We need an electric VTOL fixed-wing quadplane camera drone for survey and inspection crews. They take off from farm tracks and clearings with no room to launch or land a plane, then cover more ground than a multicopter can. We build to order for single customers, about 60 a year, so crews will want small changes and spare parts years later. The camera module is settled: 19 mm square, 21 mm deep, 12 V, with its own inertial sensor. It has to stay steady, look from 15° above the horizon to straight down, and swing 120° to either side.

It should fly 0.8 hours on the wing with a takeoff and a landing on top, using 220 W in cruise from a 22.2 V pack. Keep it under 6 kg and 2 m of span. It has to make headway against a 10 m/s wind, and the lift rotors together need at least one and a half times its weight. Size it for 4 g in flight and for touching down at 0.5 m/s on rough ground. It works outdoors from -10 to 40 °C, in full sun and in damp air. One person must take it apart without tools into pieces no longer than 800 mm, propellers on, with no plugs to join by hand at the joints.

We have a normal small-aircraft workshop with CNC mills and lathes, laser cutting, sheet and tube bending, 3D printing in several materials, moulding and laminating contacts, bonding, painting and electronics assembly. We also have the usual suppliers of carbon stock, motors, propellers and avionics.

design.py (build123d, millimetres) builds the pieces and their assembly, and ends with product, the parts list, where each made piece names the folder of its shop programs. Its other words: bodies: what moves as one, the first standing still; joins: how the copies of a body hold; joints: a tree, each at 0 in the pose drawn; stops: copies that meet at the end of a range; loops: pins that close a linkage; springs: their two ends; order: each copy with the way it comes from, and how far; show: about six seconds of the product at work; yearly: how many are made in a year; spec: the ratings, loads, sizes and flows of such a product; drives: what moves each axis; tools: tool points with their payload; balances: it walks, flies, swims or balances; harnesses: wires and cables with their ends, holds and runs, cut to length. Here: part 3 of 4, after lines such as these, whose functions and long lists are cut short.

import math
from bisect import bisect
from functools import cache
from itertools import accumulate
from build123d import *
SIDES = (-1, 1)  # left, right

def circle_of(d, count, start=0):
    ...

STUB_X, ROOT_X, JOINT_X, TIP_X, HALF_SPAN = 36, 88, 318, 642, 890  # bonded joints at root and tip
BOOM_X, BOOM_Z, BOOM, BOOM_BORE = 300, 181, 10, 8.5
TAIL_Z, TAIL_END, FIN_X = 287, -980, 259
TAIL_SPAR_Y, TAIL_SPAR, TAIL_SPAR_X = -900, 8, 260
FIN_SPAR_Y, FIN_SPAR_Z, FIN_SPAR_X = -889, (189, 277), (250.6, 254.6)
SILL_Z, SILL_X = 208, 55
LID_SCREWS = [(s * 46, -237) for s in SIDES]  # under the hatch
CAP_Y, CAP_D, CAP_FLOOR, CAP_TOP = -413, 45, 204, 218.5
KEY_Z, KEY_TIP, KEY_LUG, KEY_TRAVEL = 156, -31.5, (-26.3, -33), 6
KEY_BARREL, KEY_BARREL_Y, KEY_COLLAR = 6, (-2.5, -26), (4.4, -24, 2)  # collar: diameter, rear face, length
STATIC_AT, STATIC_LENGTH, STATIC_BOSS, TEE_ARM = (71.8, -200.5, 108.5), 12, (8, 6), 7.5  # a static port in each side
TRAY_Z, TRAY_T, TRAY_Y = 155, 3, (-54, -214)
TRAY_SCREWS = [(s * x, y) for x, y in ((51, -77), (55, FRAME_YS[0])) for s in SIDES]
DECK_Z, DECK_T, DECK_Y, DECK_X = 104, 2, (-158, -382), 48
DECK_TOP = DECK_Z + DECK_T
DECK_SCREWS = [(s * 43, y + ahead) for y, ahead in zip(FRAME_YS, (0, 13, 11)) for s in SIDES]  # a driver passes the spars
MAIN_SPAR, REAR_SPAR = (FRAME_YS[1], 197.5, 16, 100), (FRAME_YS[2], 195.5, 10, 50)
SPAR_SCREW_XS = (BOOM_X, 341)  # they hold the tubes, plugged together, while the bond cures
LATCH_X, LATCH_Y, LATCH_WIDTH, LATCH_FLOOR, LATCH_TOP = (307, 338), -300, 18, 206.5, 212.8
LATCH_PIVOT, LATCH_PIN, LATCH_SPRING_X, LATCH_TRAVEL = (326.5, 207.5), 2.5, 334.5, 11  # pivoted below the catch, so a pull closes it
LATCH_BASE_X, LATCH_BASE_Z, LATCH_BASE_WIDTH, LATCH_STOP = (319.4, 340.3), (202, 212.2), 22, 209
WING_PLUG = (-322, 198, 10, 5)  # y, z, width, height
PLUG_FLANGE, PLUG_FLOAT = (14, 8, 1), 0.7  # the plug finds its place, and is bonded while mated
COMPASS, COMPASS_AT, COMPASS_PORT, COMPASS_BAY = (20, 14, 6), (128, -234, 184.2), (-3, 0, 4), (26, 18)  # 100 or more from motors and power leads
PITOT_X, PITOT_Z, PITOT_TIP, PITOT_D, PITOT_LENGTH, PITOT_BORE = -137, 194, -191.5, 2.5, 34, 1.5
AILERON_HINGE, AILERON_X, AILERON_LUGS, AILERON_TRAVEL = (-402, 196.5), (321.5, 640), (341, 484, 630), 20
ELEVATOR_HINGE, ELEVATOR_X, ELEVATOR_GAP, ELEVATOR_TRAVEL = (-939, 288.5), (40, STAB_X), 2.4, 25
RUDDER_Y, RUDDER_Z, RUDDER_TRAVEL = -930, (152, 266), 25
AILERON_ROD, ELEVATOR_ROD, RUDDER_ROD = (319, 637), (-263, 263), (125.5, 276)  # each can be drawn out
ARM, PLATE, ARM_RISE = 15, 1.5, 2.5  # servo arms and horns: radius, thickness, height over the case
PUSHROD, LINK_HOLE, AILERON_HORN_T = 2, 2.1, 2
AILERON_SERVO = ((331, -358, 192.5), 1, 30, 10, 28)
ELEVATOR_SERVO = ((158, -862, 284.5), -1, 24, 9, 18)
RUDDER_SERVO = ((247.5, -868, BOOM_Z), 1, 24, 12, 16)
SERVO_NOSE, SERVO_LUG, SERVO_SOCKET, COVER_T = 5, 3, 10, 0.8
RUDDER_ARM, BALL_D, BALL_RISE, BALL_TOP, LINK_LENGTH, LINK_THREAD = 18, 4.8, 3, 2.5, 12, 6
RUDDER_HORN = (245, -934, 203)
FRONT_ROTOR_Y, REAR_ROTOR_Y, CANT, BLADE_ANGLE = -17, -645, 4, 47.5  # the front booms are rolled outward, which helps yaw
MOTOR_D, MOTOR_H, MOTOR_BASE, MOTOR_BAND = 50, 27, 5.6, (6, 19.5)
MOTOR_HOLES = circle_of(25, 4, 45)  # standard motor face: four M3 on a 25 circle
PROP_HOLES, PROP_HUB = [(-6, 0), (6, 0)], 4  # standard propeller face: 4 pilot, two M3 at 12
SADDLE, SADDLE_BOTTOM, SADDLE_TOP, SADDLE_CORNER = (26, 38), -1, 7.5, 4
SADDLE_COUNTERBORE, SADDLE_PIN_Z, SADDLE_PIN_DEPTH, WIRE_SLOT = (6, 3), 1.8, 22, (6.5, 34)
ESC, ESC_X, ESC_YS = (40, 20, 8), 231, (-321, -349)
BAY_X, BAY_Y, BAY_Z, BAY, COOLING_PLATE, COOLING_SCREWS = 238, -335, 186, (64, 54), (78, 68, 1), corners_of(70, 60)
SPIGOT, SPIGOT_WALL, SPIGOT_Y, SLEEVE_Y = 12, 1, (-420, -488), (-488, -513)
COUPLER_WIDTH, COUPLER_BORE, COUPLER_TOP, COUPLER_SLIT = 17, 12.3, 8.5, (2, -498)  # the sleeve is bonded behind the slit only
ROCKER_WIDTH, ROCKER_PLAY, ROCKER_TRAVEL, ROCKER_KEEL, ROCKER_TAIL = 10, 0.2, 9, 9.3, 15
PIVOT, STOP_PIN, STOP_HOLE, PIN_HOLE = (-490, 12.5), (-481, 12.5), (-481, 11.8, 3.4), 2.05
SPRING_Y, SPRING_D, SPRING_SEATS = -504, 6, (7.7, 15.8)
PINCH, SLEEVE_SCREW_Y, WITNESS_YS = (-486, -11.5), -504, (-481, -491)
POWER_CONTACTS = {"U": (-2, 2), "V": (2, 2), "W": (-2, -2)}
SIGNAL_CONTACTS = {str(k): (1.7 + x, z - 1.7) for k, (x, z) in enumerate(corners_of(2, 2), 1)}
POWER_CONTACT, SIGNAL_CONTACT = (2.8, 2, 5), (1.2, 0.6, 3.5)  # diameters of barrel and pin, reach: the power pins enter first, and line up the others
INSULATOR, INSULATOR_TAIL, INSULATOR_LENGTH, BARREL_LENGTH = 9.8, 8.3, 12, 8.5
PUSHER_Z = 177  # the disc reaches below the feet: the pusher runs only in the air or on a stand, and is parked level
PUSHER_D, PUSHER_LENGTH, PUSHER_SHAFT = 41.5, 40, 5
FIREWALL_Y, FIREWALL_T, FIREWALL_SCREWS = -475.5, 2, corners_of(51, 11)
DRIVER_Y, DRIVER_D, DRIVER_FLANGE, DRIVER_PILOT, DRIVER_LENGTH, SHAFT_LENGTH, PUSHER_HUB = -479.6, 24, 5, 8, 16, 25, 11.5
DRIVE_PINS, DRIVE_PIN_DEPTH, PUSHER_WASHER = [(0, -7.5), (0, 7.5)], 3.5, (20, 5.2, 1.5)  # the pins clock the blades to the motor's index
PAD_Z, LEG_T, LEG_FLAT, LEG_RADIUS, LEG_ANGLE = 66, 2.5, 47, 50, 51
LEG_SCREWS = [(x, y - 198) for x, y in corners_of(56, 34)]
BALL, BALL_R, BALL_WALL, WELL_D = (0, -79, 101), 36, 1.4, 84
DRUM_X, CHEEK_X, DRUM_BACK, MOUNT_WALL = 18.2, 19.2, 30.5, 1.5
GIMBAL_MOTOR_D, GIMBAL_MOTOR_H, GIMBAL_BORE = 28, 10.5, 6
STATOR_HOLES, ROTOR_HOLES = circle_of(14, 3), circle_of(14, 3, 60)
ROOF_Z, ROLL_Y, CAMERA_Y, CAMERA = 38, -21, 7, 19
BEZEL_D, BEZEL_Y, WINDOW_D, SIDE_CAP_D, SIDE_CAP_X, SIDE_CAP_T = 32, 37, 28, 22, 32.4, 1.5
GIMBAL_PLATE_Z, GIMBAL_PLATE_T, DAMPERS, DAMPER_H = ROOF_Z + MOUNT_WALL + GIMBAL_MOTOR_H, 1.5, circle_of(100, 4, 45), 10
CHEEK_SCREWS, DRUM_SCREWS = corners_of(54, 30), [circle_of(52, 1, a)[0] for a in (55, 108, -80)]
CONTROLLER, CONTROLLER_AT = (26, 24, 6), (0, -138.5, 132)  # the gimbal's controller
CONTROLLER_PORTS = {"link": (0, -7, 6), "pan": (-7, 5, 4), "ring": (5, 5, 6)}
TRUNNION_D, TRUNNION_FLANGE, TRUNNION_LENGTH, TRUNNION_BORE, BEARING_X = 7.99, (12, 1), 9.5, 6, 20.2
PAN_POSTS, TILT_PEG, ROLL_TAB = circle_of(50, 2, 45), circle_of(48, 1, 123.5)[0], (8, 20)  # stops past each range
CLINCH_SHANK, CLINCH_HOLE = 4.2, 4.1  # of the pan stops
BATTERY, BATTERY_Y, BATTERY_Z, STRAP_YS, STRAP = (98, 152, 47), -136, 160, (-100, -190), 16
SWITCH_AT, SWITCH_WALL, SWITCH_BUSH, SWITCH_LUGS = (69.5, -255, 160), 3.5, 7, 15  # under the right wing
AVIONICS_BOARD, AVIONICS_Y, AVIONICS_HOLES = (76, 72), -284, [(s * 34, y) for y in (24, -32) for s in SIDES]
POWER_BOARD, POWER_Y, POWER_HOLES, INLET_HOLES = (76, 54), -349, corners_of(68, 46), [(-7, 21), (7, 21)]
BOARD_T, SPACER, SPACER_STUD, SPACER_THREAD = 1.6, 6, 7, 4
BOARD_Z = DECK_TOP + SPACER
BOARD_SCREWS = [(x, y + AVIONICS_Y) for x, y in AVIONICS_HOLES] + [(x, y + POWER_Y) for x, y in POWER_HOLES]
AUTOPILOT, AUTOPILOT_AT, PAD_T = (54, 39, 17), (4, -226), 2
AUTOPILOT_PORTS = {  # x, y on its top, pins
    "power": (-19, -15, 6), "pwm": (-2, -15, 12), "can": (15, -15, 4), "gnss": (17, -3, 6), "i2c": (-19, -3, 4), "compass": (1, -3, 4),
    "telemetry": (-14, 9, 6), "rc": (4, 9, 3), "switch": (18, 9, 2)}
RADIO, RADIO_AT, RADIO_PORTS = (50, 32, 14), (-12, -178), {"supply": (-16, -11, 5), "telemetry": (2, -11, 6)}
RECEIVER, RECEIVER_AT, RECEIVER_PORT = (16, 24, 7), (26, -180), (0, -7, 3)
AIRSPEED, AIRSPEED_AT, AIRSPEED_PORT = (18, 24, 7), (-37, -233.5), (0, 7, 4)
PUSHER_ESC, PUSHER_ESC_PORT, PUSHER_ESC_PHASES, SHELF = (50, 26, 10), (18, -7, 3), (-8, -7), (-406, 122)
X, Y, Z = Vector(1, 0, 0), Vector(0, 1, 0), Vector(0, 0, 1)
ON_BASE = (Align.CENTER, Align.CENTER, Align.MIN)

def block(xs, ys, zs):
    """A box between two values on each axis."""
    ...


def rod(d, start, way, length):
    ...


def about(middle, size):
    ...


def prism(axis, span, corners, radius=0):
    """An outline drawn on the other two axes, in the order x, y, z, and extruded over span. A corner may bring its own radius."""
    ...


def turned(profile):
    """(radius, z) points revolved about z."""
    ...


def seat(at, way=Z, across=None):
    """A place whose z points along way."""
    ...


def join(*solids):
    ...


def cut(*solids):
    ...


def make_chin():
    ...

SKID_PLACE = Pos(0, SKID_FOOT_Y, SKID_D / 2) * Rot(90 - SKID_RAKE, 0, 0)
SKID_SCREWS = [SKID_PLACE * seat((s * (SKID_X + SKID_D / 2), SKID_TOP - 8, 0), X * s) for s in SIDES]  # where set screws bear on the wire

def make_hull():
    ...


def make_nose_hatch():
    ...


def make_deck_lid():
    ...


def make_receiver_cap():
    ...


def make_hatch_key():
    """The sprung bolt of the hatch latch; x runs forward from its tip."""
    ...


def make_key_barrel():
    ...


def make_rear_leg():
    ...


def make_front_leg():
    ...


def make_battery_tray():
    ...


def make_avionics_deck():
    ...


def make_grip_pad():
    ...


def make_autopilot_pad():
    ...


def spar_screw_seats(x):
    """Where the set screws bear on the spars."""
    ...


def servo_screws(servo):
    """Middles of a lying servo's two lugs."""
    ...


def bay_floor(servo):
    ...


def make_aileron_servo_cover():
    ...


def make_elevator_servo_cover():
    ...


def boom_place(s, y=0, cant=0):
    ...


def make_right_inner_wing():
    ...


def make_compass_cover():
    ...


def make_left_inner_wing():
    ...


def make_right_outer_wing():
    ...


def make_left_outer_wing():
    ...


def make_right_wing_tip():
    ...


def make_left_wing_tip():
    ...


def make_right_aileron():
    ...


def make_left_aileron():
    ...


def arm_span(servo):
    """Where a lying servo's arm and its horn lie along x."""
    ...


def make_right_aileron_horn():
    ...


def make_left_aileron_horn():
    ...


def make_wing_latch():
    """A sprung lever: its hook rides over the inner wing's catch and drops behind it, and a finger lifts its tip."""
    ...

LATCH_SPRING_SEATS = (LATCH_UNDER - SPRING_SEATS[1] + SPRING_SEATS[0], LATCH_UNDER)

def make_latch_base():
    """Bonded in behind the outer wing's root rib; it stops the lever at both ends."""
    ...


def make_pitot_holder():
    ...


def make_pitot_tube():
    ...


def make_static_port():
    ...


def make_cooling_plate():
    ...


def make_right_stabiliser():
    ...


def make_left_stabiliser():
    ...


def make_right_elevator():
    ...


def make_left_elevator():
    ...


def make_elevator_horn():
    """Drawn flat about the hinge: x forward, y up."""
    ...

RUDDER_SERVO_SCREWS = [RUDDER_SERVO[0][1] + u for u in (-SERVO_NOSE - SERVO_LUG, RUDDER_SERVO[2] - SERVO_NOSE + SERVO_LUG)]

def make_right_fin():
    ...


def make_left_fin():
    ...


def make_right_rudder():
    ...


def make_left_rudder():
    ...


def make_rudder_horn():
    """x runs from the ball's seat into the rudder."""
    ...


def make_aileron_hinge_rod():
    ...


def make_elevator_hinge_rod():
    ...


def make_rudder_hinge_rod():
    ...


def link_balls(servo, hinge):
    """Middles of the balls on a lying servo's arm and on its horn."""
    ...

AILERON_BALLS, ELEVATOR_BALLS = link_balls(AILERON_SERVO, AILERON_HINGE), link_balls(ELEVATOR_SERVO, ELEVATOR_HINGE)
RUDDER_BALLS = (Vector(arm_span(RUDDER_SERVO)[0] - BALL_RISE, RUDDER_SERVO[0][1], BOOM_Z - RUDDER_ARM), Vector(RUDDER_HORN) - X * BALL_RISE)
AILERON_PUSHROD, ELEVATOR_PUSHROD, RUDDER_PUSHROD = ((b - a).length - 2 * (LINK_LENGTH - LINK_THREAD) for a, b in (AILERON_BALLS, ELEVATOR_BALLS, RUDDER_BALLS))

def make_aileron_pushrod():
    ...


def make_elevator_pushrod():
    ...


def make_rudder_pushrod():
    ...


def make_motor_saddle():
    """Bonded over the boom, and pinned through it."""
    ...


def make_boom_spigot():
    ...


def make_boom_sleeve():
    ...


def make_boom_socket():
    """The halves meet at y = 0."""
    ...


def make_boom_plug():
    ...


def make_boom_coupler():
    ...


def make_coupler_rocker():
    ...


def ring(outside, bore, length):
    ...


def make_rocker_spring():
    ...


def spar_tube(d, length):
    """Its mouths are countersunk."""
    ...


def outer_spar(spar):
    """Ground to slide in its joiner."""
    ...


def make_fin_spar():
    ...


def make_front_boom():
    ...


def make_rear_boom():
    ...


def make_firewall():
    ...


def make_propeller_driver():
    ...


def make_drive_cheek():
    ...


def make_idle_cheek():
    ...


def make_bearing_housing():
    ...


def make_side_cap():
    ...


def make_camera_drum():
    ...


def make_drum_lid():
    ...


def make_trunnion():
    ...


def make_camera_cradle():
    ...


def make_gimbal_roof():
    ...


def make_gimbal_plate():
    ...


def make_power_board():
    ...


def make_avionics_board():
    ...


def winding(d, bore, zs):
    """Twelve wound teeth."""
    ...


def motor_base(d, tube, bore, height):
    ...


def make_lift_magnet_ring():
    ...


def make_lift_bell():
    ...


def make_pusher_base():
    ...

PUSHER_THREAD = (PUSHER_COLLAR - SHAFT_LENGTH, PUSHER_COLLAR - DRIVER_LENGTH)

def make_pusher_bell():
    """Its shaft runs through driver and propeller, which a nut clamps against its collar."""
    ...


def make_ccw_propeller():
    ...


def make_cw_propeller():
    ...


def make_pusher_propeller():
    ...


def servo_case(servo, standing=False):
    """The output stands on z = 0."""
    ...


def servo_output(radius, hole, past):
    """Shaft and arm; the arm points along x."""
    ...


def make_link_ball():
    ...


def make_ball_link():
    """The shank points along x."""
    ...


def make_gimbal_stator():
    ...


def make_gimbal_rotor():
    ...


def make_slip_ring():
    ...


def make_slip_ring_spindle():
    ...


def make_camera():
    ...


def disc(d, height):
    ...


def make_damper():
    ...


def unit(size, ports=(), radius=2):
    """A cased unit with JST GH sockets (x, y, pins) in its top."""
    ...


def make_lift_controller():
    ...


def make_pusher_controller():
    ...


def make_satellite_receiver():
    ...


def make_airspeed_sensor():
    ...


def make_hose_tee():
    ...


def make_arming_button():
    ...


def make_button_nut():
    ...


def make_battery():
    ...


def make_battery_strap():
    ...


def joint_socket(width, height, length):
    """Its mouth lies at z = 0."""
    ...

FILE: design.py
def joint_plug(width, height, length):
    with BuildPart() as part:
        Box(width - 2.2, height - 2.2, 5, align=ON_BASE)
        chamfer(part.edges().group_by(Axis.Z)[-1], 0.8)
        add([block(about(0, w), about(0, h), (-depth, 0)) for w, h, depth in ((width, height, length), PLUG_FLANGE)])
    return part.part


def pin_contact(barrel, pin, reach):
    r = pin / 2
    with BuildPart() as part:
        join(turned([(0, -BARREL_LENGTH), (barrel / 2, -BARREL_LENGTH), (barrel / 2, 0), (r, 0), (r, reach - r), (r / 3, reach), (0, reach)]))
    return part.part


def socket_contact(barrel, pin, reach):
    r, depth = pin / 2, reach + 0.3
    with BuildPart() as part:
        join(turned([(0, depth), (r, depth), (r, 0.4), (barrel / 2 - 0.1, 0), (barrel / 2, 0), (barrel / 2, BARREL_LENGTH), (0, BARREL_LENGTH)]))
    return part.part


# ---------------------------------------------------------------- standard parts

def hexagon(across, zs):
    return prism("z", zs, circle_of(across / math.cos(math.pi / 6), 6))


def shank(d, length, point=0.12):
    return [(0, -length), (max(d / 2 - point * d, 0.1 * d), -length), (d / 2, point * d - length), (d / 2, 0)]


def cap_screw(d, length):  # ISO 4762
    head, key = {2: (3.8, 1.5), 3: (5.5, 2.5)}[d]
    with BuildPart() as part:
        join(turned([*shank(d, length), (head / 2, 0), (head / 2, 0.9 * d), (head / 2 - 0.08 * d, d), (0, d)]))
        cut(hexagon(key, (0.45 * d, d)))
    return part.part


def button_screw(length):  # ISO 7380 M3
    with BuildPart() as part:
        join(turned([*shank(3, length), (2.85, 0), (2.85, 0.25), (2.6, 0.66), (2, 1.25), (1.3, 1.65), (0, 1.65)]))
        cut(hexagon(2, (0.66, 2)))
    return part.part


def tapping_screw(d, length):
    with BuildPart() as part:
        join(turned([*shank(d, length, 0.8), (0.95 * d, 0), (0.95 * d, 0.48 * d), (0.64 * d, 0.83 * d), (0, 0.83 * d)]))
        cut(*(block(about(0, a * d), about(0, b * d), (0.4 * d, d)) for a, b in ((1, 0.22), (0.22, 1))))
    return part.part


def set_screw(d, length):  # ISO 4026
    with BuildPart() as part:
        join(turned([*shank(d, length), (0, 0)]))
        cut(hexagon(d / 2, (-d / 2, 0)))
    return part.part


def insert(d, length):
    with BuildPart() as part:
        join(turned([(d / 2, 0), (d / 2 + 0.5, 0), (d / 2 + 0.5, -length), (d / 2, -length)]))
    return part.part


def dowel(d, length):  # ISO 2338
    with BuildPart() as part:
        Cylinder(d / 2, length, align=ON_BASE)
        chamfer(part.edges().filter_by(GeomType.CIRCLE), d / 10)
    return part.part


def make_knurled_nut():  # DIN 466 M3
    with BuildPart() as part:
        join(turned([(1.5, 0), (3, 0), (3, 3.9), (6, 3.9), (6, 6.9), (1.5, 6.9)]))
    return part.part


def make_thumb_screw():  # DIN 464 M3 x 25
    with BuildPart() as part:
        join(turned([*shank(3, 25), (3, 0), (3, 5), (6, 5), (6, 7.5), (0, 7.5)]))
    return part.part


def lock_nut(d):  # ISO 10511
    across, metal, height = {2: (4, 1.6, 2.2), 3: (5.5, 2.4, 4), 5: (8, 4.7, 6.2)}[d]
    with BuildPart() as part:
        join(hexagon(across, (0, metal)), rod(across - 0.3, (0, 0, 0), Z, height))
        Hole(d / 2)
    return part.part


def make_board_spacer():
    with BuildPart() as part:
        join(hexagon(5.5, (0, SPACER)), rod(3, (0, 0, 0), -Z, SPACER_STUD))
        cut(rod(3, (0, 0, SPACER), -Z, SPACER_THREAD))
    return part.part


# ---------------------------------------------------------------- places

def on_side(s, point):
    """A point of the right side, on side s."""
    x, y, z = point
    return Vector(s * x, y, z)


def turned_over(s, point):
    return Pos(on_side(s, point)) * Rot(0, 90 - 90 * s, 0)


def in_boom(s, x, y, z):
    """A point measured from the axis of the boom on side s; x runs outward."""
    return on_side(s, (BOOM_X + x, y, BOOM_Z + z))


ROTORS = [  # name, side, y, cant, 1 if counterclockwise from above
    ("front left rotor", -1, FRONT_ROTOR_Y, CANT, -1), ("front right rotor", 1, FRONT_ROTOR_Y, CANT, 1),
    ("rear left rotor", -1, REAR_ROTOR_Y, 0, 1), ("rear right rotor", 1, REAR_ROTOR_Y, 0, -1)]
MOUNTS = [boom_place(s, y, cant) for _, s, y, cant, _ in ROTORS]
MOTORS = [mount * Pos(0, 0, SADDLE_TOP) for mount in MOUNTS]
BELLS = [motor * Rot(0, 0, -rotor[4] * BLADE_ANGLE) for motor, rotor in zip(MOTORS, ROTORS)]
PUSHER = seat((0, FIREWALL_Y, PUSHER_Z), Y, X)
DRIVER = seat((0, DRIVER_Y, PUSHER_Z), -Y, X)
GIMBAL = Pos(BALL)
GIMBAL_MOTORS = [GIMBAL * seat((0, 0, GIMBAL_PLATE_Z), -Z, Y), GIMBAL * seat((DRUM_X + GIMBAL_MOTOR_H, 0, 0), -X, -Z), GIMBAL * seat((0, ROLL_Y, 0), Y, Z)]


def link_place(s, balls, end=1):
    """At one ball of a pushrod, with x toward the other."""
    at, other = (on_side(s, ball) for ball in balls[::end])
    way = (other - at).normalized()
    return seat(at, X - way * way.X, way)


LINKAGES = ((AILERON_SERVO, AILERON_HINGE), (ELEVATOR_SERVO, ELEVATOR_HINGE))
LINKS = [(s, balls) for balls in (RUDDER_BALLS, AILERON_BALLS, ELEVATOR_BALLS) for s in SIDES]
BOLTED_BALLS = [(s, ball) for s, balls in LINKS for ball in balls if ball != RUDDER_BALLS[1]]
LATCHES = [Pos(0, LATCH_Y, 0) * Rot(0, 0, 90 - 90 * s) for s in SIDES]
SLIP_RINGS = [GIMBAL * Pos(0, 0, ROOF_Z + MOUNT_WALL), GIMBAL * seat((MOUNT_WALL + TRUNNION_FLANGE[1] - DRUM_X, 0, 0), -X, Y)]

if __name__ == "__main__":
    def copies(piece, places):
        return [place * piece for place in places]

    def along_x(s, x, y, z):
        return seat((s * x, y, z), X * s, Y)

    both_booms = [boom_place(s) for s in SIDES]
    pushrods = [link_place(*link) * seat((LINK_LENGTH - LINK_THREAD, 0, 0), X) for link in LINKS]
    connectors = [boom_place(s, SPIGOT_Y[1]) for s in SIDES]
    power_ways, signal_ways = ([c * seat((x, 0, z), Y) for c in connectors for x, z in places.values()] for places in (POWER_CONTACTS, SIGNAL_CONTACTS))
    spar_screws = [Pos(on_side(s, p)) * Pos(0, 0, 3) for x in SPAR_SCREW_XS for s in SIDES for p in spar_screw_seats(x)]
    assembly = Compound(children=[
        Location() * make_hull(),  # Hull-1
        Location() * make_chin(),  # Chin-1
        Location() * make_nose_hatch(),  # Nose hatch-1

        Location() * make_deck_lid(),  # Deck lid-1
        Pos(0, CAP_Y, CAP_FLOOR) * make_receiver_cap(),  # Receiver cap-1
        Pos(0, CAP_Y, CAP_FLOOR) * make_satellite_receiver(),  # Satellite receiver-1
        seat((0, KEY_TIP, KEY_Z), -X, Y) * make_hatch_key(),  # Hatch key-1
        Pos(0, 0, KEY_Z) * make_key_barrel(),  # Key barrel-1
        *copies(button_screw(6), (Pos(x, y, SILL_Z + 2) for x, y in LID_SCREWS)),  # Lid screw
        *copies(insert(3, 4), (Pos(x, y, SILL_Z) for x, y in LID_SCREWS)),  # Lid insert
        Location() * make_front_leg(),  # Front leg-1
        *copies(button_screw(6), (seat((x, y, PAD_Z - LEG_T), -Z) for x, y in LEG_SCREWS)),  # Leg screw
        *copies(insert(3, 4), (seat((x, y, PAD_Z), -Z) for x, y in LEG_SCREWS)),  # Leg insert
        SKID_PLACE * make_rear_leg(),  # Rear leg-1
        *copies(set_screw(3, 5), (place * Pos(0, 0, 5) for place in SKID_SCREWS)),  # Rear leg screw
        *copies(insert(3, 4), (place * Pos(0, 0, 5) for place in SKID_SCREWS)),  # Leg insert
        Pos(0, 0, TRAY_Z) * make_battery_tray(),  # Battery tray-1
        *copies(button_screw(8), (Pos(x, y, TRAY_Z + TRAY_T) for x, y in TRAY_SCREWS)),  # Tray screw
        *copies(insert(3, 4), (Pos(x, y, TRAY_Z) for x, y in TRAY_SCREWS)),  # Tray insert
        *copies(make_grip_pad(), (Pos(s * 28, BATTERY_Y, TRAY_Z + TRAY_T) for s in SIDES)),  # Grip pad
        Pos(0, BATTERY_Y, BATTERY_Z) * make_battery(),  # Battery-1
        *copies(make_battery_strap(), (Pos(0, y, 0) for y in STRAP_YS)),  # Strap
        seat(SWITCH_AT, X, Y) * make_arming_button(),  # Arming button-1
        seat(SWITCH_AT, X, Y) * Pos(0, 0, SWITCH_WALL) * make_button_nut(),  # Button nut-1
        Pos(0, 0, DECK_Z) * make_avionics_deck(),  # Avionics deck-1
        *copies(button_screw(6), (Pos(x, y, DECK_TOP) for x, y in DECK_SCREWS)),  # Deck screw
        *copies(insert(3, 4), (Pos(x, y, DECK_Z) for x, y in DECK_SCREWS)),  # Deck insert
        Pos(0, AVIONICS_Y, BOARD_Z) * make_avionics_board(),  # Avionics board-1
        Pos(0, POWER_Y, BOARD_Z) * make_power_board(),  # Power board-1
        *copies(make_board_spacer(), (Pos(x, y, DECK_TOP) for x, y in BOARD_SCREWS)),  # Board spacer
        *copies(button_screw(5), (Pos(x, y, BOARD_Z + BOARD_T) for x, y in BOARD_SCREWS)),  # Board screw
        *copies(lock_nut(3), (seat((x, y, DECK_Z), -Z) for x, y in BOARD_SCREWS)),  # Board nut
        Pos(*AUTOPILOT_AT, DECK_TOP) * make_autopilot_pad(),  # Autopilot pad-1
        Pos(*AUTOPILOT_AT, DECK_TOP + PAD_T) * unit(AUTOPILOT, AUTOPILOT_PORTS.values()),  # Autopilot-1
        Pos(*RADIO_AT, DECK_TOP) * unit(RADIO, RADIO_PORTS.values()),  # Video radio-1
        Pos(*RECEIVER_AT, DECK_TOP) * unit(RECEIVER, [RECEIVER_PORT]),  # Control receiver-1
        Pos(*AIRSPEED_AT, DECK_TOP) * make_airspeed_sensor(),  # Airspeed sensor-1
        Pos(AIRSPEED_AT[0], *STATIC_AT[1:]) * make_hose_tee(),  # Hose tee-1
        *copies(make_static_port(), (seat(on_side(s, STATIC_AT), X * -s) for s in SIDES)),  # Static port
        Pos(COMPASS_AT) * make_compass_cover(),  # Compass cover-1
        Pos(COMPASS_AT) * Pos(0, 0, COVER_T) * unit(COMPASS, [COMPASS_PORT]),  # Compass-1
        Pos(CONTROLLER_AT) * unit(CONTROLLER, CONTROLLER_PORTS.values()),  # Gimbal controller-1
        along_x(1, -JOINT_X, *MAIN_SPAR[:2]) * spar_tube(MAIN_SPAR[2], 2 * JOINT_X),  # Main joiner-1
        along_x(1, -JOINT_X, *REAR_SPAR[:2]) * spar_tube(REAR_SPAR[2], 2 * JOINT_X),  # Rear joiner-1
        *copies(outer_spar(MAIN_SPAR), (along_x(s, JOINT_X - MAIN_SPAR[3], *MAIN_SPAR[:2]) for s in SIDES)),  # Main spar
        *copies(outer_spar(REAR_SPAR), (along_x(s, JOINT_X - REAR_SPAR[3], *REAR_SPAR[:2]) for s in SIDES)),  # Rear spar
        *copies(set_screw(2, 3), spar_screws),  # Spar screw
        *copies(insert(2, 3), (place * Pos(0, 0, 0.2) for place in spar_screws)),  # Spar insert
        Location() * make_left_inner_wing(),  # Left inner wing-1
        Location() * make_right_inner_wing(),  # Right inner wing-1
        Location() * make_left_outer_wing(),  # Left outer wing-1
        Location() * make_right_outer_wing(),  # Right outer wing-1
        Location() * make_left_wing_tip(),  # Left wing tip-1
        Location() * make_right_wing_tip(),  # Right wing tip-1
        *copies(make_wing_latch(), LATCHES),  # Wing latch
        *copies(make_latch_base(), LATCHES),  # Latch base
        *copies(dowel(LATCH_PIN, LATCH_BASE_WIDTH), (place * seat((LATCH_PIVOT[0], -LATCH_BASE_WIDTH / 2, LATCH_PIVOT[1]), Y) for place in LATCHES)),  # Latch pin
        *copies(joint_socket(*WING_PLUG[2:], 9), (along_x(-s, -JOINT_X, *WING_PLUG[:2]) for s in SIDES)),  # Wing socket
        *copies(joint_plug(*WING_PLUG[2:], 4), (along_x(-s, -JOINT_X, *WING_PLUG[:2]) for s in SIDES)),  # Wing plug
        Location() * make_pitot_holder(),  # Pitot holder-1
        seat((PITOT_X, PITOT_TIP, PITOT_Z), Y) * make_pitot_tube(),  # Pitot tube-1
        *copies(make_cooling_plate(), (Pos(s * BAY_X, BAY_Y, BAY_Z - COOLING_PLATE[2]) for s in SIDES)),  # Cooling plate
        *copies(tapping_screw(2.2, 6.5), (seat((s * BAY_X + x, BAY_Y + y, BAY_Z - COOLING_PLATE[2]), -Z) for s in SIDES for x, y in COOLING_SCREWS)),  # Plate screw
        *copies(make_lift_controller(), (Pos(s * ESC_X, y, BAY_Z) * Rot(0, 0, 90 - 90 * s) for y in ESC_YS for s in SIDES)),  # Lift controller
        Location() * make_left_aileron(),  # Left aileron-1
        Location() * make_right_aileron(),  # Right aileron-1
        Location() * make_left_aileron_horn(),  # Left aileron horn-1
        Location() * make_right_aileron_horn(),  # Right aileron horn-1
        *copies(make_aileron_hinge_rod(), (along_x(s, AILERON_ROD[0], *AILERON_HINGE) for s in SIDES)),  # Aileron hinge rod
        *copies(servo_case(AILERON_SERVO), (seat(on_side(s, AILERON_SERVO[0]), X * -s, Y) for s in SIDES)),  # Aileron servo
        *copies(servo_output(ARM, LINK_HOLE, 2.8), (seat(on_side(s, AILERON_SERVO[0]), X * -s, -Z) for s in SIDES)),  # Aileron servo arm
        *copies(make_aileron_servo_cover(), (turned_over(s, (*AILERON_SERVO[0][:2], bay_floor(AILERON_SERVO) + COVER_T * (s < 0))) for s in SIDES)),  # Aileron servo cover
        *copies(make_aileron_pushrod(), pushrods[2:4]),  # Aileron pushrod
        Location() * make_left_stabiliser(),  # Left stabiliser-1
        Location() * make_right_stabiliser(),  # Right stabiliser-1
        along_x(1, -TAIL_SPAR_X, TAIL_SPAR_Y, TAIL_Z) * spar_tube(TAIL_SPAR, 2 * TAIL_SPAR_X),  # Tail spar-1
        Location() * make_left_elevator(),  # Left elevator-1
        Location() * make_right_elevator(),  # Right elevator-1
        *copies(make_elevator_horn(), (seat((s * arm_span(ELEVATOR_SERVO)[s < 0], *ELEVATOR_HINGE), X, Y) for s in SIDES)),  # Elevator horn
        along_x(1, ELEVATOR_ROD[0], *ELEVATOR_HINGE) * make_elevator_hinge_rod(),  # Elevator hinge rod-1
        *copies(servo_case(ELEVATOR_SERVO), (seat(on_side(s, ELEVATOR_SERVO[0]), X * -s, -Y) for s in SIDES)),  # Elevator servo
        *copies(servo_output(ARM, LINK_HOLE, 2.8), (seat(on_side(s, ELEVATOR_SERVO[0]), X * -s, -Z) for s in SIDES)),  # Elevator servo arm
        *copies(make_elevator_servo_cover(), (turned_over(s, (*ELEVATOR_SERVO[0][:2], bay_floor(ELEVATOR_SERVO) + COVER_T * (s < 0))) for s in SIDES)),  # Elevator servo cover
        *copies(make_elevator_pushrod(), pushrods[4:]),  # Elevator pushrod
        *copies(tapping_screw(2.2, 6.5), (seat(on_side(s, p) - Z, -Z) for servo, _ in LINKAGES for s in SIDES for p in servo_screws(servo))),  # Servo screw
        Location() * make_left_fin(),  # Left fin-1
        Location() * make_right_fin(),  # Right fin-1
        *copies(make_fin_spar(), (Pos(s * sum(FIN_SPAR_X) / 2, FIN_SPAR_Y, FIN_SPAR_Z[0]) for s in SIDES)),  # Fin spar
        Location() * make_left_rudder(),  # Left rudder-1
        Location() * make_right_rudder(),  # Right rudder-1
        *copies(make_rudder_horn(), (turned_over(s, RUDDER_HORN) for s in SIDES)),  # Rudder horn
        *copies(make_rudder_hinge_rod(), (Pos(s * FIN_X, RUDDER_Y, RUDDER_ROD[0]) for s in SIDES)),  # Rudder hinge rod
        *copies(servo_case(RUDDER_SERVO, standing=True), (seat(on_side(s, RUDDER_SERVO[0]), X * -s, Y) for s in SIDES)),  # Rudder servo
        *copies(servo_output(RUDDER_ARM, LINK_HOLE, 5), (seat(on_side(s, RUDDER_SERVO[0]), X * -s, -Z) for s in SIDES)),  # Rudder servo arm
        *copies(tapping_screw(2.2, 6.5), (seat((s * (RUDDER_SERVO[0][0] + 2), y, BOOM_Z), X * -s) for s in SIDES for y in RUDDER_SERVO_SCREWS)),  # Servo screw
        *copies(make_link_ball(), (seat(on_side(s, ball), X * -s) for s, balls in LINKS for ball in balls)),  # Link ball
        *copies(cap_screw(2, 10), (seat(on_side(s, ball - X * BALL_TOP), X * -s) for s, ball in BOLTED_BALLS)),  # Link screw
        *copies(lock_nut(2), (seat(on_side(s, ball + X * (BALL_RISE + (AILERON_HORN_T if ball == AILERON_BALLS[1] else PLATE))), X * s) for s, ball in BOLTED_BALLS)),  # Link nut
        *copies(tapping_screw(2.2, 13), (seat(on_side(s, RUDDER_BALLS[1] - X * BALL_TOP), X * -s) for s in SIDES)),  # Horn screw
        *copies(make_ball_link(), (link_place(*link, end) for link in LINKS for end in (1, -1))),  # Ball link
        *copies(make_rudder_pushrod(), pushrods[:2]),  # Rudder pushrod
        *copies(make_front_boom(), (boom_place(s, cant=CANT) for s in SIDES)),  # Front boom
        *copies(make_rear_boom(), both_booms),  # Rear boom
        *copies(make_boom_spigot(), both_booms),  # Boom spigot
        *copies(make_boom_sleeve(), both_booms),  # Boom sleeve
        *copies(make_boom_socket(), connectors),  # Boom socket
        *copies(make_boom_plug(), connectors),  # Boom plug
        *copies(socket_contact(*POWER_CONTACT), power_ways),  # Power socket contact
        *copies(pin_contact(*POWER_CONTACT), power_ways),  # Power pin contact
        *copies(socket_contact(*SIGNAL_CONTACT), signal_ways),  # Signal socket contact
        *copies(pin_contact(*SIGNAL_CONTACT), signal_ways),  # Signal pin contact
        *copies(make_boom_coupler(), both_booms),  # Boom coupler
        *copies(make_coupler_rocker(), both_booms),  # Coupler rocker
        *copies(make_rocker_spring(), (b * Pos(0, SPRING_Y, SPRING_SEATS[0]) for b in both_booms)),  # Rocker spring
        *copies(make_rocker_spring(), (place * Pos(LATCH_SPRING_X, 0, LATCH_SPRING_SEATS[0]) for place in LATCHES)),  # Rocker spring
        *copies(dowel(2, 16), (b * seat((-8, *p), X) for b in both_booms for p in (PIVOT, STOP_PIN))),  # Rocker pin
        *copies(set_screw(2, 4), (b * seat((s * (COUPLER_WIDTH / 2 - 0.4), SLEEVE_SCREW_Y, 0), X * s) for b in both_booms for s in SIDES)),  # Sleeve screw
        *copies(make_thumb_screw(), (boom_place(s) * seat((-s * COUPLER_WIDTH / 2, *PINCH), X * -s) for s in SIDES)),  # Pinch screw
        *copies(ring(7, 3.2, 0.5), (boom_place(s) * seat((s * COUPLER_WIDTH / 2, *PINCH), X * s) for s in SIDES)),  # Pinch washer
        *copies(make_knurled_nut(), (boom_place(s) * seat((s * (COUPLER_WIDTH / 2 + 0.5), *PINCH), X * s) for s in SIDES)),  # Pinch nut
        *copies(make_motor_saddle(), MOUNTS),  # Motor saddle
        *copies(dowel(2, 16), (m * seat((-8, 0, SADDLE_PIN_Z), X) for m in MOUNTS)),  # Saddle pin
        *copies(cap_screw(3, 10), (m * seat((x, y, SADDLE_BOTTOM + SADDLE_COUNTERBORE[1]), -Z) for m in MOUNTS for x, y in MOTOR_HOLES)),  # Motor screw
        *copies(motor_base(MOTOR_D - 2, 13, 9, 21), MOTORS),  # Lift motor base
        *copies(winding(41, 13, (8.5, 18.5)), MOTORS),  # Lift motor stator
        *copies(ring(9, 4, 4), (m * Pos(0, 0, z) for m in MOTORS for z in (1, 17))),  # Lift motor bearing
        *copies(make_lift_magnet_ring(), BELLS),  # Lift motor rotor
        *copies(make_lift_bell(), BELLS),  # Lift motor bell
        *copies(make_cw_propeller(), (BELLS[k] * Pos(0, 0, MOTOR_H) for k in (0, 3))),  # CW propeller
        *copies(make_ccw_propeller(), (BELLS[k] * Pos(0, 0, MOTOR_H) for k in (1, 2))),  # CCW propeller
        *copies(button_screw(8), (b * Pos(x, y, MOTOR_H + PROP_HUB) for b in BELLS for x, y in PROP_HOLES)),  # Hub screw
        PUSHER * Pos(0, 0, -FIREWALL_T) * make_firewall(),  # Firewall-1
        *copies(button_screw(6), (PUSHER * seat((x, y, -FIREWALL_T), -Z) for x, y in FIREWALL_SCREWS + MOTOR_HOLES)),  # Firewall screw
        *copies(insert(3, 4), (PUSHER * seat((x, y, 0), -Z) for x, y in FIREWALL_SCREWS)),  # Firewall insert
        PUSHER * make_pusher_base(),  # Pusher motor base-1
        PUSHER * winding(35, 14, (10, 30)),  # Pusher motor stator-1
        *copies(ring(11, PUSHER_SHAFT, 5), (PUSHER * Pos(0, 0, z) for z in (1, 29))),  # Pusher motor bearing
        PUSHER * make_pusher_bell(),  # Pusher motor rotor-1
        Pos(0, *SHELF) * make_pusher_controller(),  # Pusher controller-1
        DRIVER * make_propeller_driver(),  # Propeller driver-1
        DRIVER * seat((10, 0, DRIVER_FLANGE / 2), X) * set_screw(3, 8),  # Driver screw-1
        DRIVER * seat((0, 0, DRIVER_FLANGE + PUSHER_HUB / 2), -Z, X) * make_pusher_propeller(),  # Pusher propeller-1
        *copies(dowel(2, 8), (DRIVER * Pos(x, y, DRIVER_FLANGE - DRIVE_PIN_DEPTH) for x, y in DRIVE_PINS)),  # Drive pin
        DRIVER * Pos(0, 0, DRIVER_FLANGE + PUSHER_HUB) * ring(*PUSHER_WASHER),  # Pusher washer-1
        DRIVER * Pos(0, 0, DRIVER_FLANGE + PUSHER_HUB + PUSHER_WASHER[2]) * lock_nut(5),  # Pusher nut-1
        GIMBAL * seat((0, 0, GIMBAL_PLATE_Z), Z, Y) * make_gimbal_plate(),  # Gimbal plate-1
        *copies(make_damper(), (GIMBAL * Pos(x, y, GIMBAL_PLATE_Z - DAMPER_H) for x, y in DAMPERS)),  # Damper
        *copies(insert(3, 4), (GIMBAL * Pos(x, y, GIMBAL_PLATE_Z - DAMPER_H) for x, y in DAMPERS)),  # Damper insert
        *copies(button_screw(6), (GIMBAL * Pos(x, y, GIMBAL_PLATE_Z + GIMBAL_PLATE_T) for x, y in DAMPERS)),  # Damper screw
        *copies(make_gimbal_stator(), GIMBAL_MOTORS),  # Gimbal motor stator
        *copies(make_gimbal_rotor(), GIMBAL_MOTORS),  # Gimbal motor rotor
        *copies(make_slip_ring(), SLIP_RINGS),  # Slip ring
        *copies(make_slip_ring_spindle(), SLIP_RINGS),  # Slip ring spindle
        *copies(cap_screw(2, 4), (m * seat((x, y, -MOUNT_WALL), -Z) for m in GIMBAL_MOTORS for x, y in STATOR_HOLES)),  # Stator screw
        *copies(cap_screw(2, 4), (m * Pos(x, y, GIMBAL_MOTOR_H + MOUNT_WALL) for m in GIMBAL_MOTORS for x, y in ROTOR_HOLES)),  # Rotor screw
        GIMBAL * Pos(0, 0, ROOF_Z) * make_gimbal_roof(),  # Gimbal roof-1
        GIMBAL * seat((*PAN_POSTS[0], GIMBAL_PLATE_Z + GIMBAL_PLATE_T), -Z) * ring(CLINCH_SHANK, 3, 10),  # Pan stop-1
        GIMBAL * Pos(*PAN_POSTS[1], ROOF_Z) * ring(CLINCH_SHANK, 3, 6),  # Pan post-1
        GIMBAL * make_drive_cheek(),  # Drive cheek-1
        GIMBAL * make_idle_cheek(),  # Idle cheek-1
        *copies(tapping_screw(2.2, 6.5), (GIMBAL * Pos(x, y, ROOF_Z + MOUNT_WALL) for x, y in CHEEK_SCREWS)),  # Cheek screw
        *copies(make_side_cap(), (GIMBAL * along_x(s, SIDE_CAP_X, 0, 0) for s in SIDES)),  # Side cap
        GIMBAL * along_x(1, -BEARING_X, 0, 0) * make_bearing_housing(),  # Bearing housing-1
        GIMBAL * along_x(-1, BEARING_X, 0, 0) * ring(16, 10.7, 5),  # Tilt bearing outer-1
        GIMBAL * along_x(-1, BEARING_X, 0, 0) * ring(10.6, 8, 5),  # Tilt bearing inner-1
        GIMBAL * along_x(-1, DRUM_X - MOUNT_WALL - TRUNNION_FLANGE[1], 0, 0) * make_trunnion(),  # Trunnion-1
        GIMBAL * make_camera_drum(),  # Camera drum-1
        GIMBAL * make_drum_lid(),  # Drum lid-1
        *copies(tapping_screw(1.7, 5), (GIMBAL * along_x(-1, DRUM_X, y, z) for y, z in DRUM_SCREWS)),  # Drum screw
        GIMBAL * seat((0, BEZEL_Y - 1.5, 0), Y) * disc(WINDOW_D, 1.1),  # Camera window-1
        GIMBAL * make_camera_cradle(),  # Camera cradle-1
        GIMBAL * make_camera(),  # Camera-1
        *copies(cap_screw(2, 4), (GIMBAL * seat((0, CAMERA_Y + 5, s * (CAMERA / 2 + MOUNT_WALL)), Z * s) for s in SIDES)),  # Camera screw
    ])


# ---------------------------------------------------------------- pieces

HANDS = ((1, -1, "Left", "left"), (2, 1, "Right", "right"))  # copy number, side, names
GREY, DARK, BLACK = "#6f7275 paint", "#38393b paint", "#141416 paint"
ALU, SHEET = "aluminium 6061-T6", "aluminium 5052-H32"


def thread(d, start, end, male=False, **more):
    return {"male": male, "d": d, "pitch": {2: 0.4, 2.5: 0.45, 3: 0.5, 5: 0.8, 7: 0.75}[d], "from": list(start), "to": list(end), **more}


def made(material, finish, *names, **more):
    return {name: {"folder": name.lower().replace(" ", "_"), "material": material, "finish": finish, **more} for name in names}


def bought(what, finish, grams, **more):
    return {"bought": what, "finish": finish, "grams": grams, **more}


def standard(what, *names, **more):
    return {name: {"bought": what, **more} for name in names}


def pushrod(name, length):
    return made("stainless steel 304", "stainless steel", name, threads=[thread(PUSHROD, (0, 0, z), (0, 0, z + LINK_THREAD + 2), True) for z in (0, length - LINK_THREAD - 2)])


def pairs(*names):
    return [f"{hand} {name}" for name in names for hand in ("Left", "Right")]


LIFT_MOTOR = "brushless outrunner motor 4110, 450 rpm/V, 22.2 V 550 W, sensorless"
PUSHER_MOTOR = "brushless outrunner motor 3520, 400 rpm/V, 22.2 V 900 W, with M5 propeller shaft and Hall index sensor"  # the blades are parked level for landing
GIMBAL_MOTOR = "hollow-shaft gimbal motor 2304, 12 V, with magnetic encoder and CAN driver"
SERVOS = {"Aileron": ("wing servo 30 x 10 x 28, metal gears 320:1, potentiometer, 6 V, 0.6 N m", 22, "black plastic"),
          "Elevator": ("micro servo 24 x 9 x 18, metal gears 300:1, potentiometer, plug-in lead, 6 V, 0.45 N m", 9, "black plastic"),
          "Rudder": ("micro servo 24 x 12 x 16, metal gears 300:1, potentiometer, plug-in lead, 6 V, 0.45 N m", 10, "#55575a plastic")}
BALL_LINK = "nylon rod end M2 with captive ball 4.8"
HATCH_LATCH = "spring-loaded hatch latch, brass bolt 2.5, 6 of travel"
CAPSULE = "capsule slip ring 5.9 x 10 with leads, 6 ways, 1 A"
MOTOR_THREADS = [thread(3, (x, y, 0), (x, y, MOTOR_BASE)) for x, y in MOTOR_HOLES]
CARBON, STAINLESS = "#111112 plastic", {"material": "stainless steel 304"}

PIECES = {
    **made("PA12", GREY, "Hull", "Chin", "Nose hatch", "Deck lid", "Receiver cap", "Latch base",
           *pairs("inner wing", "outer wing", "wing tip", "aileron", "stabiliser", "elevator", "fin", "rudder")),
    **made("PA12", DARK, "Pitot holder", "Rudder horn"),
    **made("PA12", BLACK, "Drive cheek", "Idle cheek", "Side cap", "Camera drum", "Drum lid", "Camera cradle"),
    **made(ALU, "#8a8072 anodised aluminium", "Wing latch"),
    **made("resin", "black plastic", "Boom socket", "Boom plug"),
    **made("ABS", GREY, "Aileron servo cover", "Elevator servo cover", "Compass cover"),
    **made("phenolic laminate", "black plastic", "Elevator horn"),
    **made("plywood", "plywood", "Battery tray", "Avionics deck"),
    **made("foam", "black foam", "Grip pad", "Autopilot pad"),
    **made(ALU, "#1e1e1f paint", "Front leg"),
    **made(SHEET, "aluminium", "Firewall"),
    **made(SHEET, "black anodised aluminium", "Gimbal plate", "Gimbal roof"),
    **made(ALU, "aluminium", "Motor saddle", "Trunnion", "Bearing housing", "Pitot tube", "Static port", "Cooling plate"),
    **made(ALU, "black anodised aluminium", "Boom spigot", "Boom sleeve"),
    **made(ALU, "dark grey anodised aluminium", "Coupler rocker", *pairs("aileron horn")),
    **made(ALU, "dark grey anodised aluminium", "Boom coupler",
           threads=[thread(2, (s * COUPLER_WIDTH / 2, SLEEVE_SCREW_Y, 0), (s * COUPLER_BORE / 2, SLEEVE_SCREW_Y, 0)) for s in SIDES]),
    **made(ALU, "black anodised aluminium", "Propeller driver",
           threads=[thread(3, (DRIVER_D / 2, 0, DRIVER_FLANGE / 2), (PUSHER_SHAFT / 2, 0, DRIVER_FLANGE / 2))]),
    **made("aluminium 7075-T6", "aluminium", "Aileron hinge rod", "Elevator hinge rod", "Rudder hinge rod"),
    **made("stainless steel 304", "stainless steel", "Rocker spring"),
    **pushrod("Aileron pushrod", AILERON_PUSHROD), **pushrod("Elevator pushrod", ELEVATOR_PUSHROD), **pushrod("Rudder pushrod", RUDDER_PUSHROD),
    **made("stainless spring steel 301", "blackened steel", "Rear leg"),
    **made("FR4", "green plastic", "Power board", "Avionics board"),
    "Main joiner": bought("carbon tube 16 x 14 x 636", CARBON, 44),
    "Rear joiner": bought("carbon tube 10 x 8 x 636", CARBON, 27),
    "Main spar": bought("carbon tube, ground, 13.9 x 12 x 454", CARBON, 27),
    "Rear spar": bought("carbon tube, ground, 7.9 x 6 x 404", CARBON, 13),
    "Tail spar": bought("carbon tube 8 x 6 x 520", CARBON, 17),
    "Fin spar": bought("carbon strip 4 x 1 x 88", CARBON, 0.6),
    "Front boom": bought("wrapped carbon square tube 10 x 10 x 280, with cable port and pin hole", CARBON, 12),
    "Rear boom": bought("wrapped carbon square tube 10 x 10 x 383, with cable port and pin holes", CARBON, 16),
    "Lift motor base": bought(LIFT_MOTOR, "aluminium", 22, threads=MOTOR_THREADS),
    "Lift motor stator": bought(LIFT_MOTOR, "copper", 62),
    "Lift motor bearing": bought(LIFT_MOTOR, "stainless steel", 1),
    "Lift motor rotor": bought(LIFT_MOTOR, BLACK, 40),
    "Lift motor bell": bought(LIFT_MOTOR, "#8a8072 paint", 18, threads=[thread(3, (x, y, MOTOR_H), (x, y, 22)) for x, y in PROP_HOLES]),
    "CW propeller": bought("carbon propeller 14 x 5.5, clockwise", "#333537 plastic", 19),
    "CCW propeller": bought("carbon propeller 14 x 5.5, counterclockwise", "#333537 plastic", 19),
    "Lift controller": bought("brushless speed controller 6S 40 A, with 3.5 bullet sockets", "black plastic", 16),
    "Pusher motor base": bought(PUSHER_MOTOR, "aluminium", 20, threads=MOTOR_THREADS),
    "Pusher motor stator": bought(PUSHER_MOTOR, "copper", 90),
    "Pusher motor bearing": bought(PUSHER_MOTOR, "stainless steel", 2),
    "Pusher motor rotor": bought(PUSHER_MOTOR, BLACK, 72, threads=[thread(PUSHER_SHAFT, *((0, 0, z) for z in PUSHER_THREAD), True)]),
    "Pusher propeller": bought("carbon propeller 15 x 8", "#242527 plastic", 30),
    "Pusher controller": bought("brushless speed controller 6S 60 A, with current limit and propeller parking", "black plastic", 35),
    "Pusher washer": bought("propeller washer 20 x 5.2 x 1.5", "blackened steel", 3.4, **STAINLESS),
    **{f"{name} servo": bought(what, "#2a2b2d plastic", grams) for name, (what, grams, _) in SERVOS.items()},
    **{f"{name} servo arm": bought(what, finish, 0.8) for name, (what, _, finish) in SERVOS.items()},
    "Hatch key": bought(HATCH_LATCH, "brass", 2),
    "Key barrel": bought(HATCH_LATCH, "brass", 3),
    "Link ball": bought(BALL_LINK, "blackened steel", 0.4),
    "Ball link": bought(BALL_LINK, "#55575a plastic", 0.2, material="PA6", threads=[thread(2, (LINK_LENGTH, 0, 0), (LINK_LENGTH - LINK_THREAD, 0, 0))]),
    "Gimbal motor stator": bought(GIMBAL_MOTOR, "black anodised aluminium", 17, threads=[thread(2, (x, y, 0), (x, y, 3.2)) for x, y in STATOR_HOLES]),
    "Gimbal motor rotor": bought(GIMBAL_MOTOR, "black anodised aluminium", 11, threads=[thread(2, (x, y, GIMBAL_MOTOR_H), (x, y, 7.3)) for x, y in ROTOR_HOLES]),
    "Slip ring": bought(CAPSULE, "black plastic", 1),
    "Slip ring spindle": bought(CAPSULE, "black plastic", 0.3),

    "Gimbal controller": bought("three-axis gimbal controller with two CAN ports, 12 V 0.5 W", "black plastic", 6),
    "Camera": bought("camera module 19 x 19, 12 V 2 W, with inertial sensor on CAN", "black plastic", 14,
                     threads=[thread(2, (0, CAMERA_Y + 5, s * CAMERA / 2), (0, CAMERA_Y + 5, s * (CAMERA / 2 - 3.5))) for s in SIDES]),
    "Camera window": bought("coated glass window 28 x 1.1", "clear", 1.7, material="glass"),
    "Damper": bought("silicone rubber bobbin mount 8 x 10, 10 Shore A, 3 N/mm, M3 male and female", "black rubber", 1.5,
                     threads=[thread(3, (0, 0, 0), (0, 0, -4), True), thread(3, (0, 0, DAMPER_H), (0, 0, 5))]),
    "Battery": bought("lithium polymer battery 6S 22.2 V 12 Ah 15 C, with protection, thermistor and anti-spark XT90-S socket", "#24405e plastic", 1660),
    "Strap": bought("hook-and-loop strap 16 x 340", "black fabric", 5, material="fabric"),
    "Autopilot": bought("autopilot with gyroscopes, accelerometers and barometer, 5 V 2.5 W", "#2a2b2d plastic", 40),
    "Satellite receiver": bought("GNSS receiver, 5 V", "#c9b78f plastic", 16),
    "Compass": bought("three-axis compass module, I2C, 5 V", "black plastic", 3),
    "Hose tee": bought("barbed tee for 2 mm hose", "white plastic", 0.2, material="PA6"),
    "Video radio": bought("video and telemetry radio, 12 V 5 W", "aluminium", 42),
    "Control receiver": bought("2.4 GHz control receiver with ceramic antenna, 5 V", "black plastic", 4),
    "Airspeed sensor": bought("differential pressure sensor, I2C, 5 V", "black plastic", 5),
    "Wing socket": bought("blind-mate socket with leads, 3 contacts, 3 A", "black plastic", 1),
    "Wing plug": bought("blind-mate plug with flange, 3 contacts, 3 A", "black plastic", 1),
    **{f"Power {kind} contact": bought(f"gold-plated 2 mm {kind} contact for AWG14, 20 A, 40 A peak", "gold", 0.3, material="brass C360") for kind in ("socket", "pin")},
    **{f"Signal {kind} contact": bought(f"gold-plated 0.6 mm {kind} contact for AWG24, 3 A", "gold", 0.06, material="brass C360") for kind in ("socket", "pin")},
    "Board spacer": bought("hexagon spacer M3 x 6, male and female", "stainless steel", 1.3, **STAINLESS,
                           threads=[thread(3, (0, 0, 0), (0, 0, -SPACER_STUD), True), thread(3, (0, 0, SPACER), (0, 0, SPACER - SPACER_THREAD))]),
    "Arming button": bought("panel push button switch, M7 bush, 30 V 0.5 A", "black plastic", 3, threads=[thread(SWITCH_BUSH, (0, 0, 7), (0, 0, 0), True)]),
    "Pinch screw": bought("knurled thumb screw DIN 464 M3 x 25", "blackened steel", 4.7, threads=[thread(3, (0, 0, 0), (0, 0, -25), True)], **STAINLESS),
    "Button nut": bought("panel nut M7 x 0.75", "stainless steel", 0.7, threads=[thread(SWITCH_BUSH, (0, 0, 0), (0, 0, 2))]),
    **standard("BEARING 688", "Tilt bearing outer", "Tilt bearing inner"),
    **standard("INSERT M3x4", "Lid insert", "Leg insert", "Tray insert", "Deck insert", "Firewall insert", "Damper insert"),
    **standard("INSERT M2x3", "Spar insert"),
    **standard("ISO7380 M3x6", "Lid screw", "Leg screw", "Deck screw", "Firewall screw", "Damper screw", **STAINLESS),
    **standard("ISO7380 M3x8", "Tray screw", "Hub screw", **STAINLESS),
    **standard("ISO4762 M2x4", "Stator screw", "Rotor screw", "Camera screw", **STAINLESS),
    **standard("ISO7380 M3x5", "Board screw", **STAINLESS),
    **standard("ISO4762 M3x10", "Motor screw", **STAINLESS),
    **standard("ISO4762 M2x10", "Link screw", finish="blackened steel", **STAINLESS),
    **standard("ISO7040 M5", "Pusher nut", finish="blackened steel", **STAINLESS),
    **standard("ISO4026 M3x5", "Rear leg screw", **STAINLESS),
    **standard("ISO4026 M2x3", "Spar screw", finish="blackened steel", **STAINLESS),
    **standard("ISO4026 M2x4", "Sleeve screw", finish="blackened steel", **STAINLESS),
    **standard("ISO4026 M3x8", "Driver screw", **STAINLESS),
    **standard("TAPPING 2.2x6.5", "Plate screw", "Servo screw", "Cheek screw", finish="blackened steel", **STAINLESS),
    **standard("TAPPING 2.2x13", "Horn screw", finish="blackened steel", **STAINLESS),
    **standard("TAPPING 1.7x5", "Drum screw", **STAINLESS),
    **standard("ISO10511 M3", "Board nut", **STAINLESS),
    **standard("ISO10511 M2", "Link nut", finish="blackened steel", **STAINLESS),
    **standard("STANDOFF M3x10", "Pan stop", **STAINLESS),
    **standard("STANDOFF M3x6", "Pan post", **STAINLESS),
    **standard("DIN137 M3", "Pinch washer", finish="blackened steel", **STAINLESS),
    **standard("DIN466 M3", "Pinch nut", finish="blackened steel", **STAINLESS),
    **standard("ISO2338 2x16", "Rocker pin", "Saddle pin", finish="blackened steel", **STAINLESS),
    **standard("ISO2338 2x8", "Drive pin", **STAINLESS),
    **standard("ISO2338 2.5x22", "Latch pin", **STAINLESS),
}


def batch(name, size, number=1):
    """The copies in the given set of size."""
    return [f"{name}-{k + 1}" for k in range(size * (number - 1), size * number)]


def ones(*names, n=1):
    return [f"{name}-{n}" for name in names]


# ---------------------------------------------------------------- axes

def hinge(name, at, axis, travel=None, on="frame", **more):
    return {"name": name, "type": "hinge", "on": on, "moves": name, "at": list(at), "axis": list(axis), **({"range": travel} if travel else {}), **more}


def drive(joint, fixed, moving, rated, peak, speed):
    return {"joint": joint, "by": [fixed, moving], "rated": rated, "peak": peak, "speed": speed}


PROPELLERS = ["CW propeller-1", "CCW propeller-1", "CCW propeller-2", "CW propeller-2"]
BODIES = {
    "frame": [],
    "pusher": ones("Pusher motor rotor", "Propeller driver", "Driver screw", "Pusher propeller", "Pusher washer", "Pusher nut") + batch("Drive pin", 2),
    "hatch latch": ["Hatch key-1"],
    "camera pan": ones("Gimbal motor rotor", "Gimbal roof", "Drive cheek", "Idle cheek", "Pan post", "Bearing housing", "Tilt bearing outer", "Slip ring")
    + ["Gimbal motor stator-2", "Slip ring spindle-2"]
    + batch("Rotor screw", 3, 1) + batch("Stator screw", 3, 2) + batch("Cheek screw", 4) + batch("Side cap", 2),
    "camera tilt": ones("Camera drum", "Drum lid", "Trunnion", "Tilt bearing inner", "Camera window") + ["Gimbal motor rotor-2", "Gimbal motor stator-3", "Slip ring-2"]
    + batch("Rotor screw", 3, 2) + batch("Stator screw", 3, 3) + batch("Drum screw", 3),
    "camera roll": ["Gimbal motor rotor-3", "Camera cradle-1", "Camera-1"] + batch("Rotor screw", 3, 3) + batch("Camera screw", 2),
}
JOINTS = [hinge("pusher", PUSHER.position, Y), hinge("camera pan", GIMBAL_MOTORS[0].position, Z, [-150, 150]),
          hinge("camera tilt", BALL, X, [-90, 20], "camera pan"), hinge("camera roll", GIMBAL_MOTORS[2].position, Y, [-40, 40], "camera tilt"),
          hinge("hatch latch", (0, KEY_BARREL_Y[0], KEY_Z), Y, [0, KEY_TRAVEL], type="slide")]
DRIVES = [drive("pusher", "Pusher motor stator-1", "Pusher motor rotor-1", 0.5, 0.9, 51000),
          *(drive(f"camera {axis}", f"Gimbal motor stator-{n}", f"Gimbal motor rotor-{n}", 0.03, 0.06, 120) for n, axis in enumerate(("pan", "tilt", "roll"), 1))]
LOOPS, SPRINGS = [], []
STOPS = [{"joint": "hatch latch", "at": at, "between": ones("Hatch key", "Key barrel")} for at in (0, KEY_TRAVEL)]
RUDDER_SERVO_TRAVEL = [-20.5, 29.8]  # gives the rudder 25 degrees each way
for n, (rotor, motor, propeller) in enumerate(zip(ROTORS, MOTORS, PROPELLERS), 1):
    BODIES[rotor[0]] = ones("Lift motor rotor", "Lift motor bell", n=n) + [propeller] + batch("Hub screw", 2, n)
    JOINTS.append(hinge(rotor[0], motor.position, motor.z_axis.direction))
    DRIVES.append(drive(rotor[0], f"Lift motor stator-{n}", f"Lift motor rotor-{n}", 0.3, 0.5, 53400))
for n, s, Hand, hand in HANDS:
    for k, (name, (servo, axis), travel, horn, rated, peak) in enumerate((
            ("Aileron", LINKAGES[0], AILERON_TRAVEL, f"{Hand} aileron horn-1", 0.25, 0.6), ("Elevator", LINKAGES[1], ELEVATOR_TRAVEL, f"Elevator horn-{n}", 0.15, 0.45))):
        surface, balls, link = f"{hand} {name.lower()}", link_balls(servo, axis), 2 * k + n + 2
        on_arm, on_horn = ([f"Link ball-{i}", *ones("Link screw", "Link nut", n=i - 2)] for i in (2 * link - 1, 2 * link))
        BODIES[f"{surface} servo"] = [f"{name} servo arm-{n}", *on_arm]
        BODIES[f"{surface} rod"] = [f"{name} pushrod-{n}"] + batch("Ball link", 2, link)
        BODIES[surface] = [f"{Hand} {name.lower()}-1", horn, *on_horn]
        JOINTS += [hinge(f"{surface} servo", on_side(s, servo[0]), X, [-travel, travel]),
                   hinge(f"{surface} rod", on_side(s, balls[0]), link_place(s, balls).x_axis.direction, on=f"{surface} servo", type="ball"),
                   hinge(surface, (s * sum(arm_span(servo)) / 2, *axis), X, [-travel, travel])]
        LOOPS.append({"between": [f"{surface} rod", surface], "at": list(on_side(s, balls[1])), "axis": list(X), "type": "ball"})
        DRIVES.append(drive(f"{surface} servo", f"{name} servo-{n}", f"{name} servo arm-{n}", rated, peak, 400))
    surface = f"{hand} rudder"
    BODIES[f"{surface} servo"] = ones("Rudder servo arm", "Link screw", "Link nut", n=n) + [f"Link ball-{2 * n - 1}"]
    BODIES[f"{surface} rod"] = [f"Rudder pushrod-{n}"] + batch("Ball link", 2, n)
    BODIES[surface] = [f"{Hand} rudder-1", f"Link ball-{2 * n}"] + ones("Rudder horn", "Horn screw", n=n)
    JOINTS += [hinge(f"{surface} servo", on_side(s, RUDDER_SERVO[0]), X, RUDDER_SERVO_TRAVEL),
               hinge(f"{surface} rod", on_side(s, RUDDER_BALLS[0]), link_place(s, RUDDER_BALLS).x_axis.direction, on=f"{surface} servo", type="ball"),
               hinge(surface, (s * FIN_X, RUDDER_Y, RUDDER_HORN[2]), Z, [-RUDDER_TRAVEL, RUDDER_TRAVEL])]
    LOOPS.append({"between": [f"{surface} rod", surface], "at": list(on_side(s, RUDDER_BALLS[1])), "axis": list(X), "type": "ball"})
    DRIVES.append(drive(f"{surface} servo", f"Rudder servo-{n}", f"Rudder servo arm-{n}", 0.15, 0.45, 400))
    rocker = f"{hand} boom latch"
    BODIES[rocker] = [f"Coupler rocker-{n}"]
    JOINTS.append(hinge(rocker, in_boom(s, 0, *PIVOT), X, [0, ROCKER_TRAVEL]))
    STOPS += [{"joint": rocker, "at": at, "between": [f"Coupler rocker-{n}", f"Rocker pin-{2 * n}"]} for at in (0, ROCKER_TRAVEL)]
    SPRINGS.append({"copy": f"Rocker spring-{n}", **{end: [body, list(in_boom(s, 0, SPRING_Y, z))] for end, body, z in zip(("from", "to"), ("frame", rocker), SPRING_SEATS)}})
    latch = f"{hand} wing latch"
    BODIES[latch] = [f"Wing latch-{n}"]
    JOINTS.append(hinge(latch, (s * LATCH_PIVOT[0], LATCH_Y, LATCH_PIVOT[1]), Y * s, [0, LATCH_TRAVEL]))
    STOPS += [{"joint": latch, "at": at, "between": ones("Wing latch", "Latch base", n=n)} for at in (0, LATCH_TRAVEL)]
    SPRINGS.append({"copy": f"Rocker spring-{n + 2}", **{end: [body, [s * LATCH_SPRING_X, LATCH_Y, z]] for end, body, z in zip(("from", "to"), ("frame", latch), LATCH_SPRING_SEATS)}})


# ---------------------------------------------------------------- joins and order

def joined(how, base, *others):
    return [[other, base, how] for other in others]


def contacts(kind, n):
    return batch(f"Power {kind} contact", len(POWER_CONTACTS), n) + batch(f"Signal {kind} contact", len(SIGNAL_CONTACTS), n)
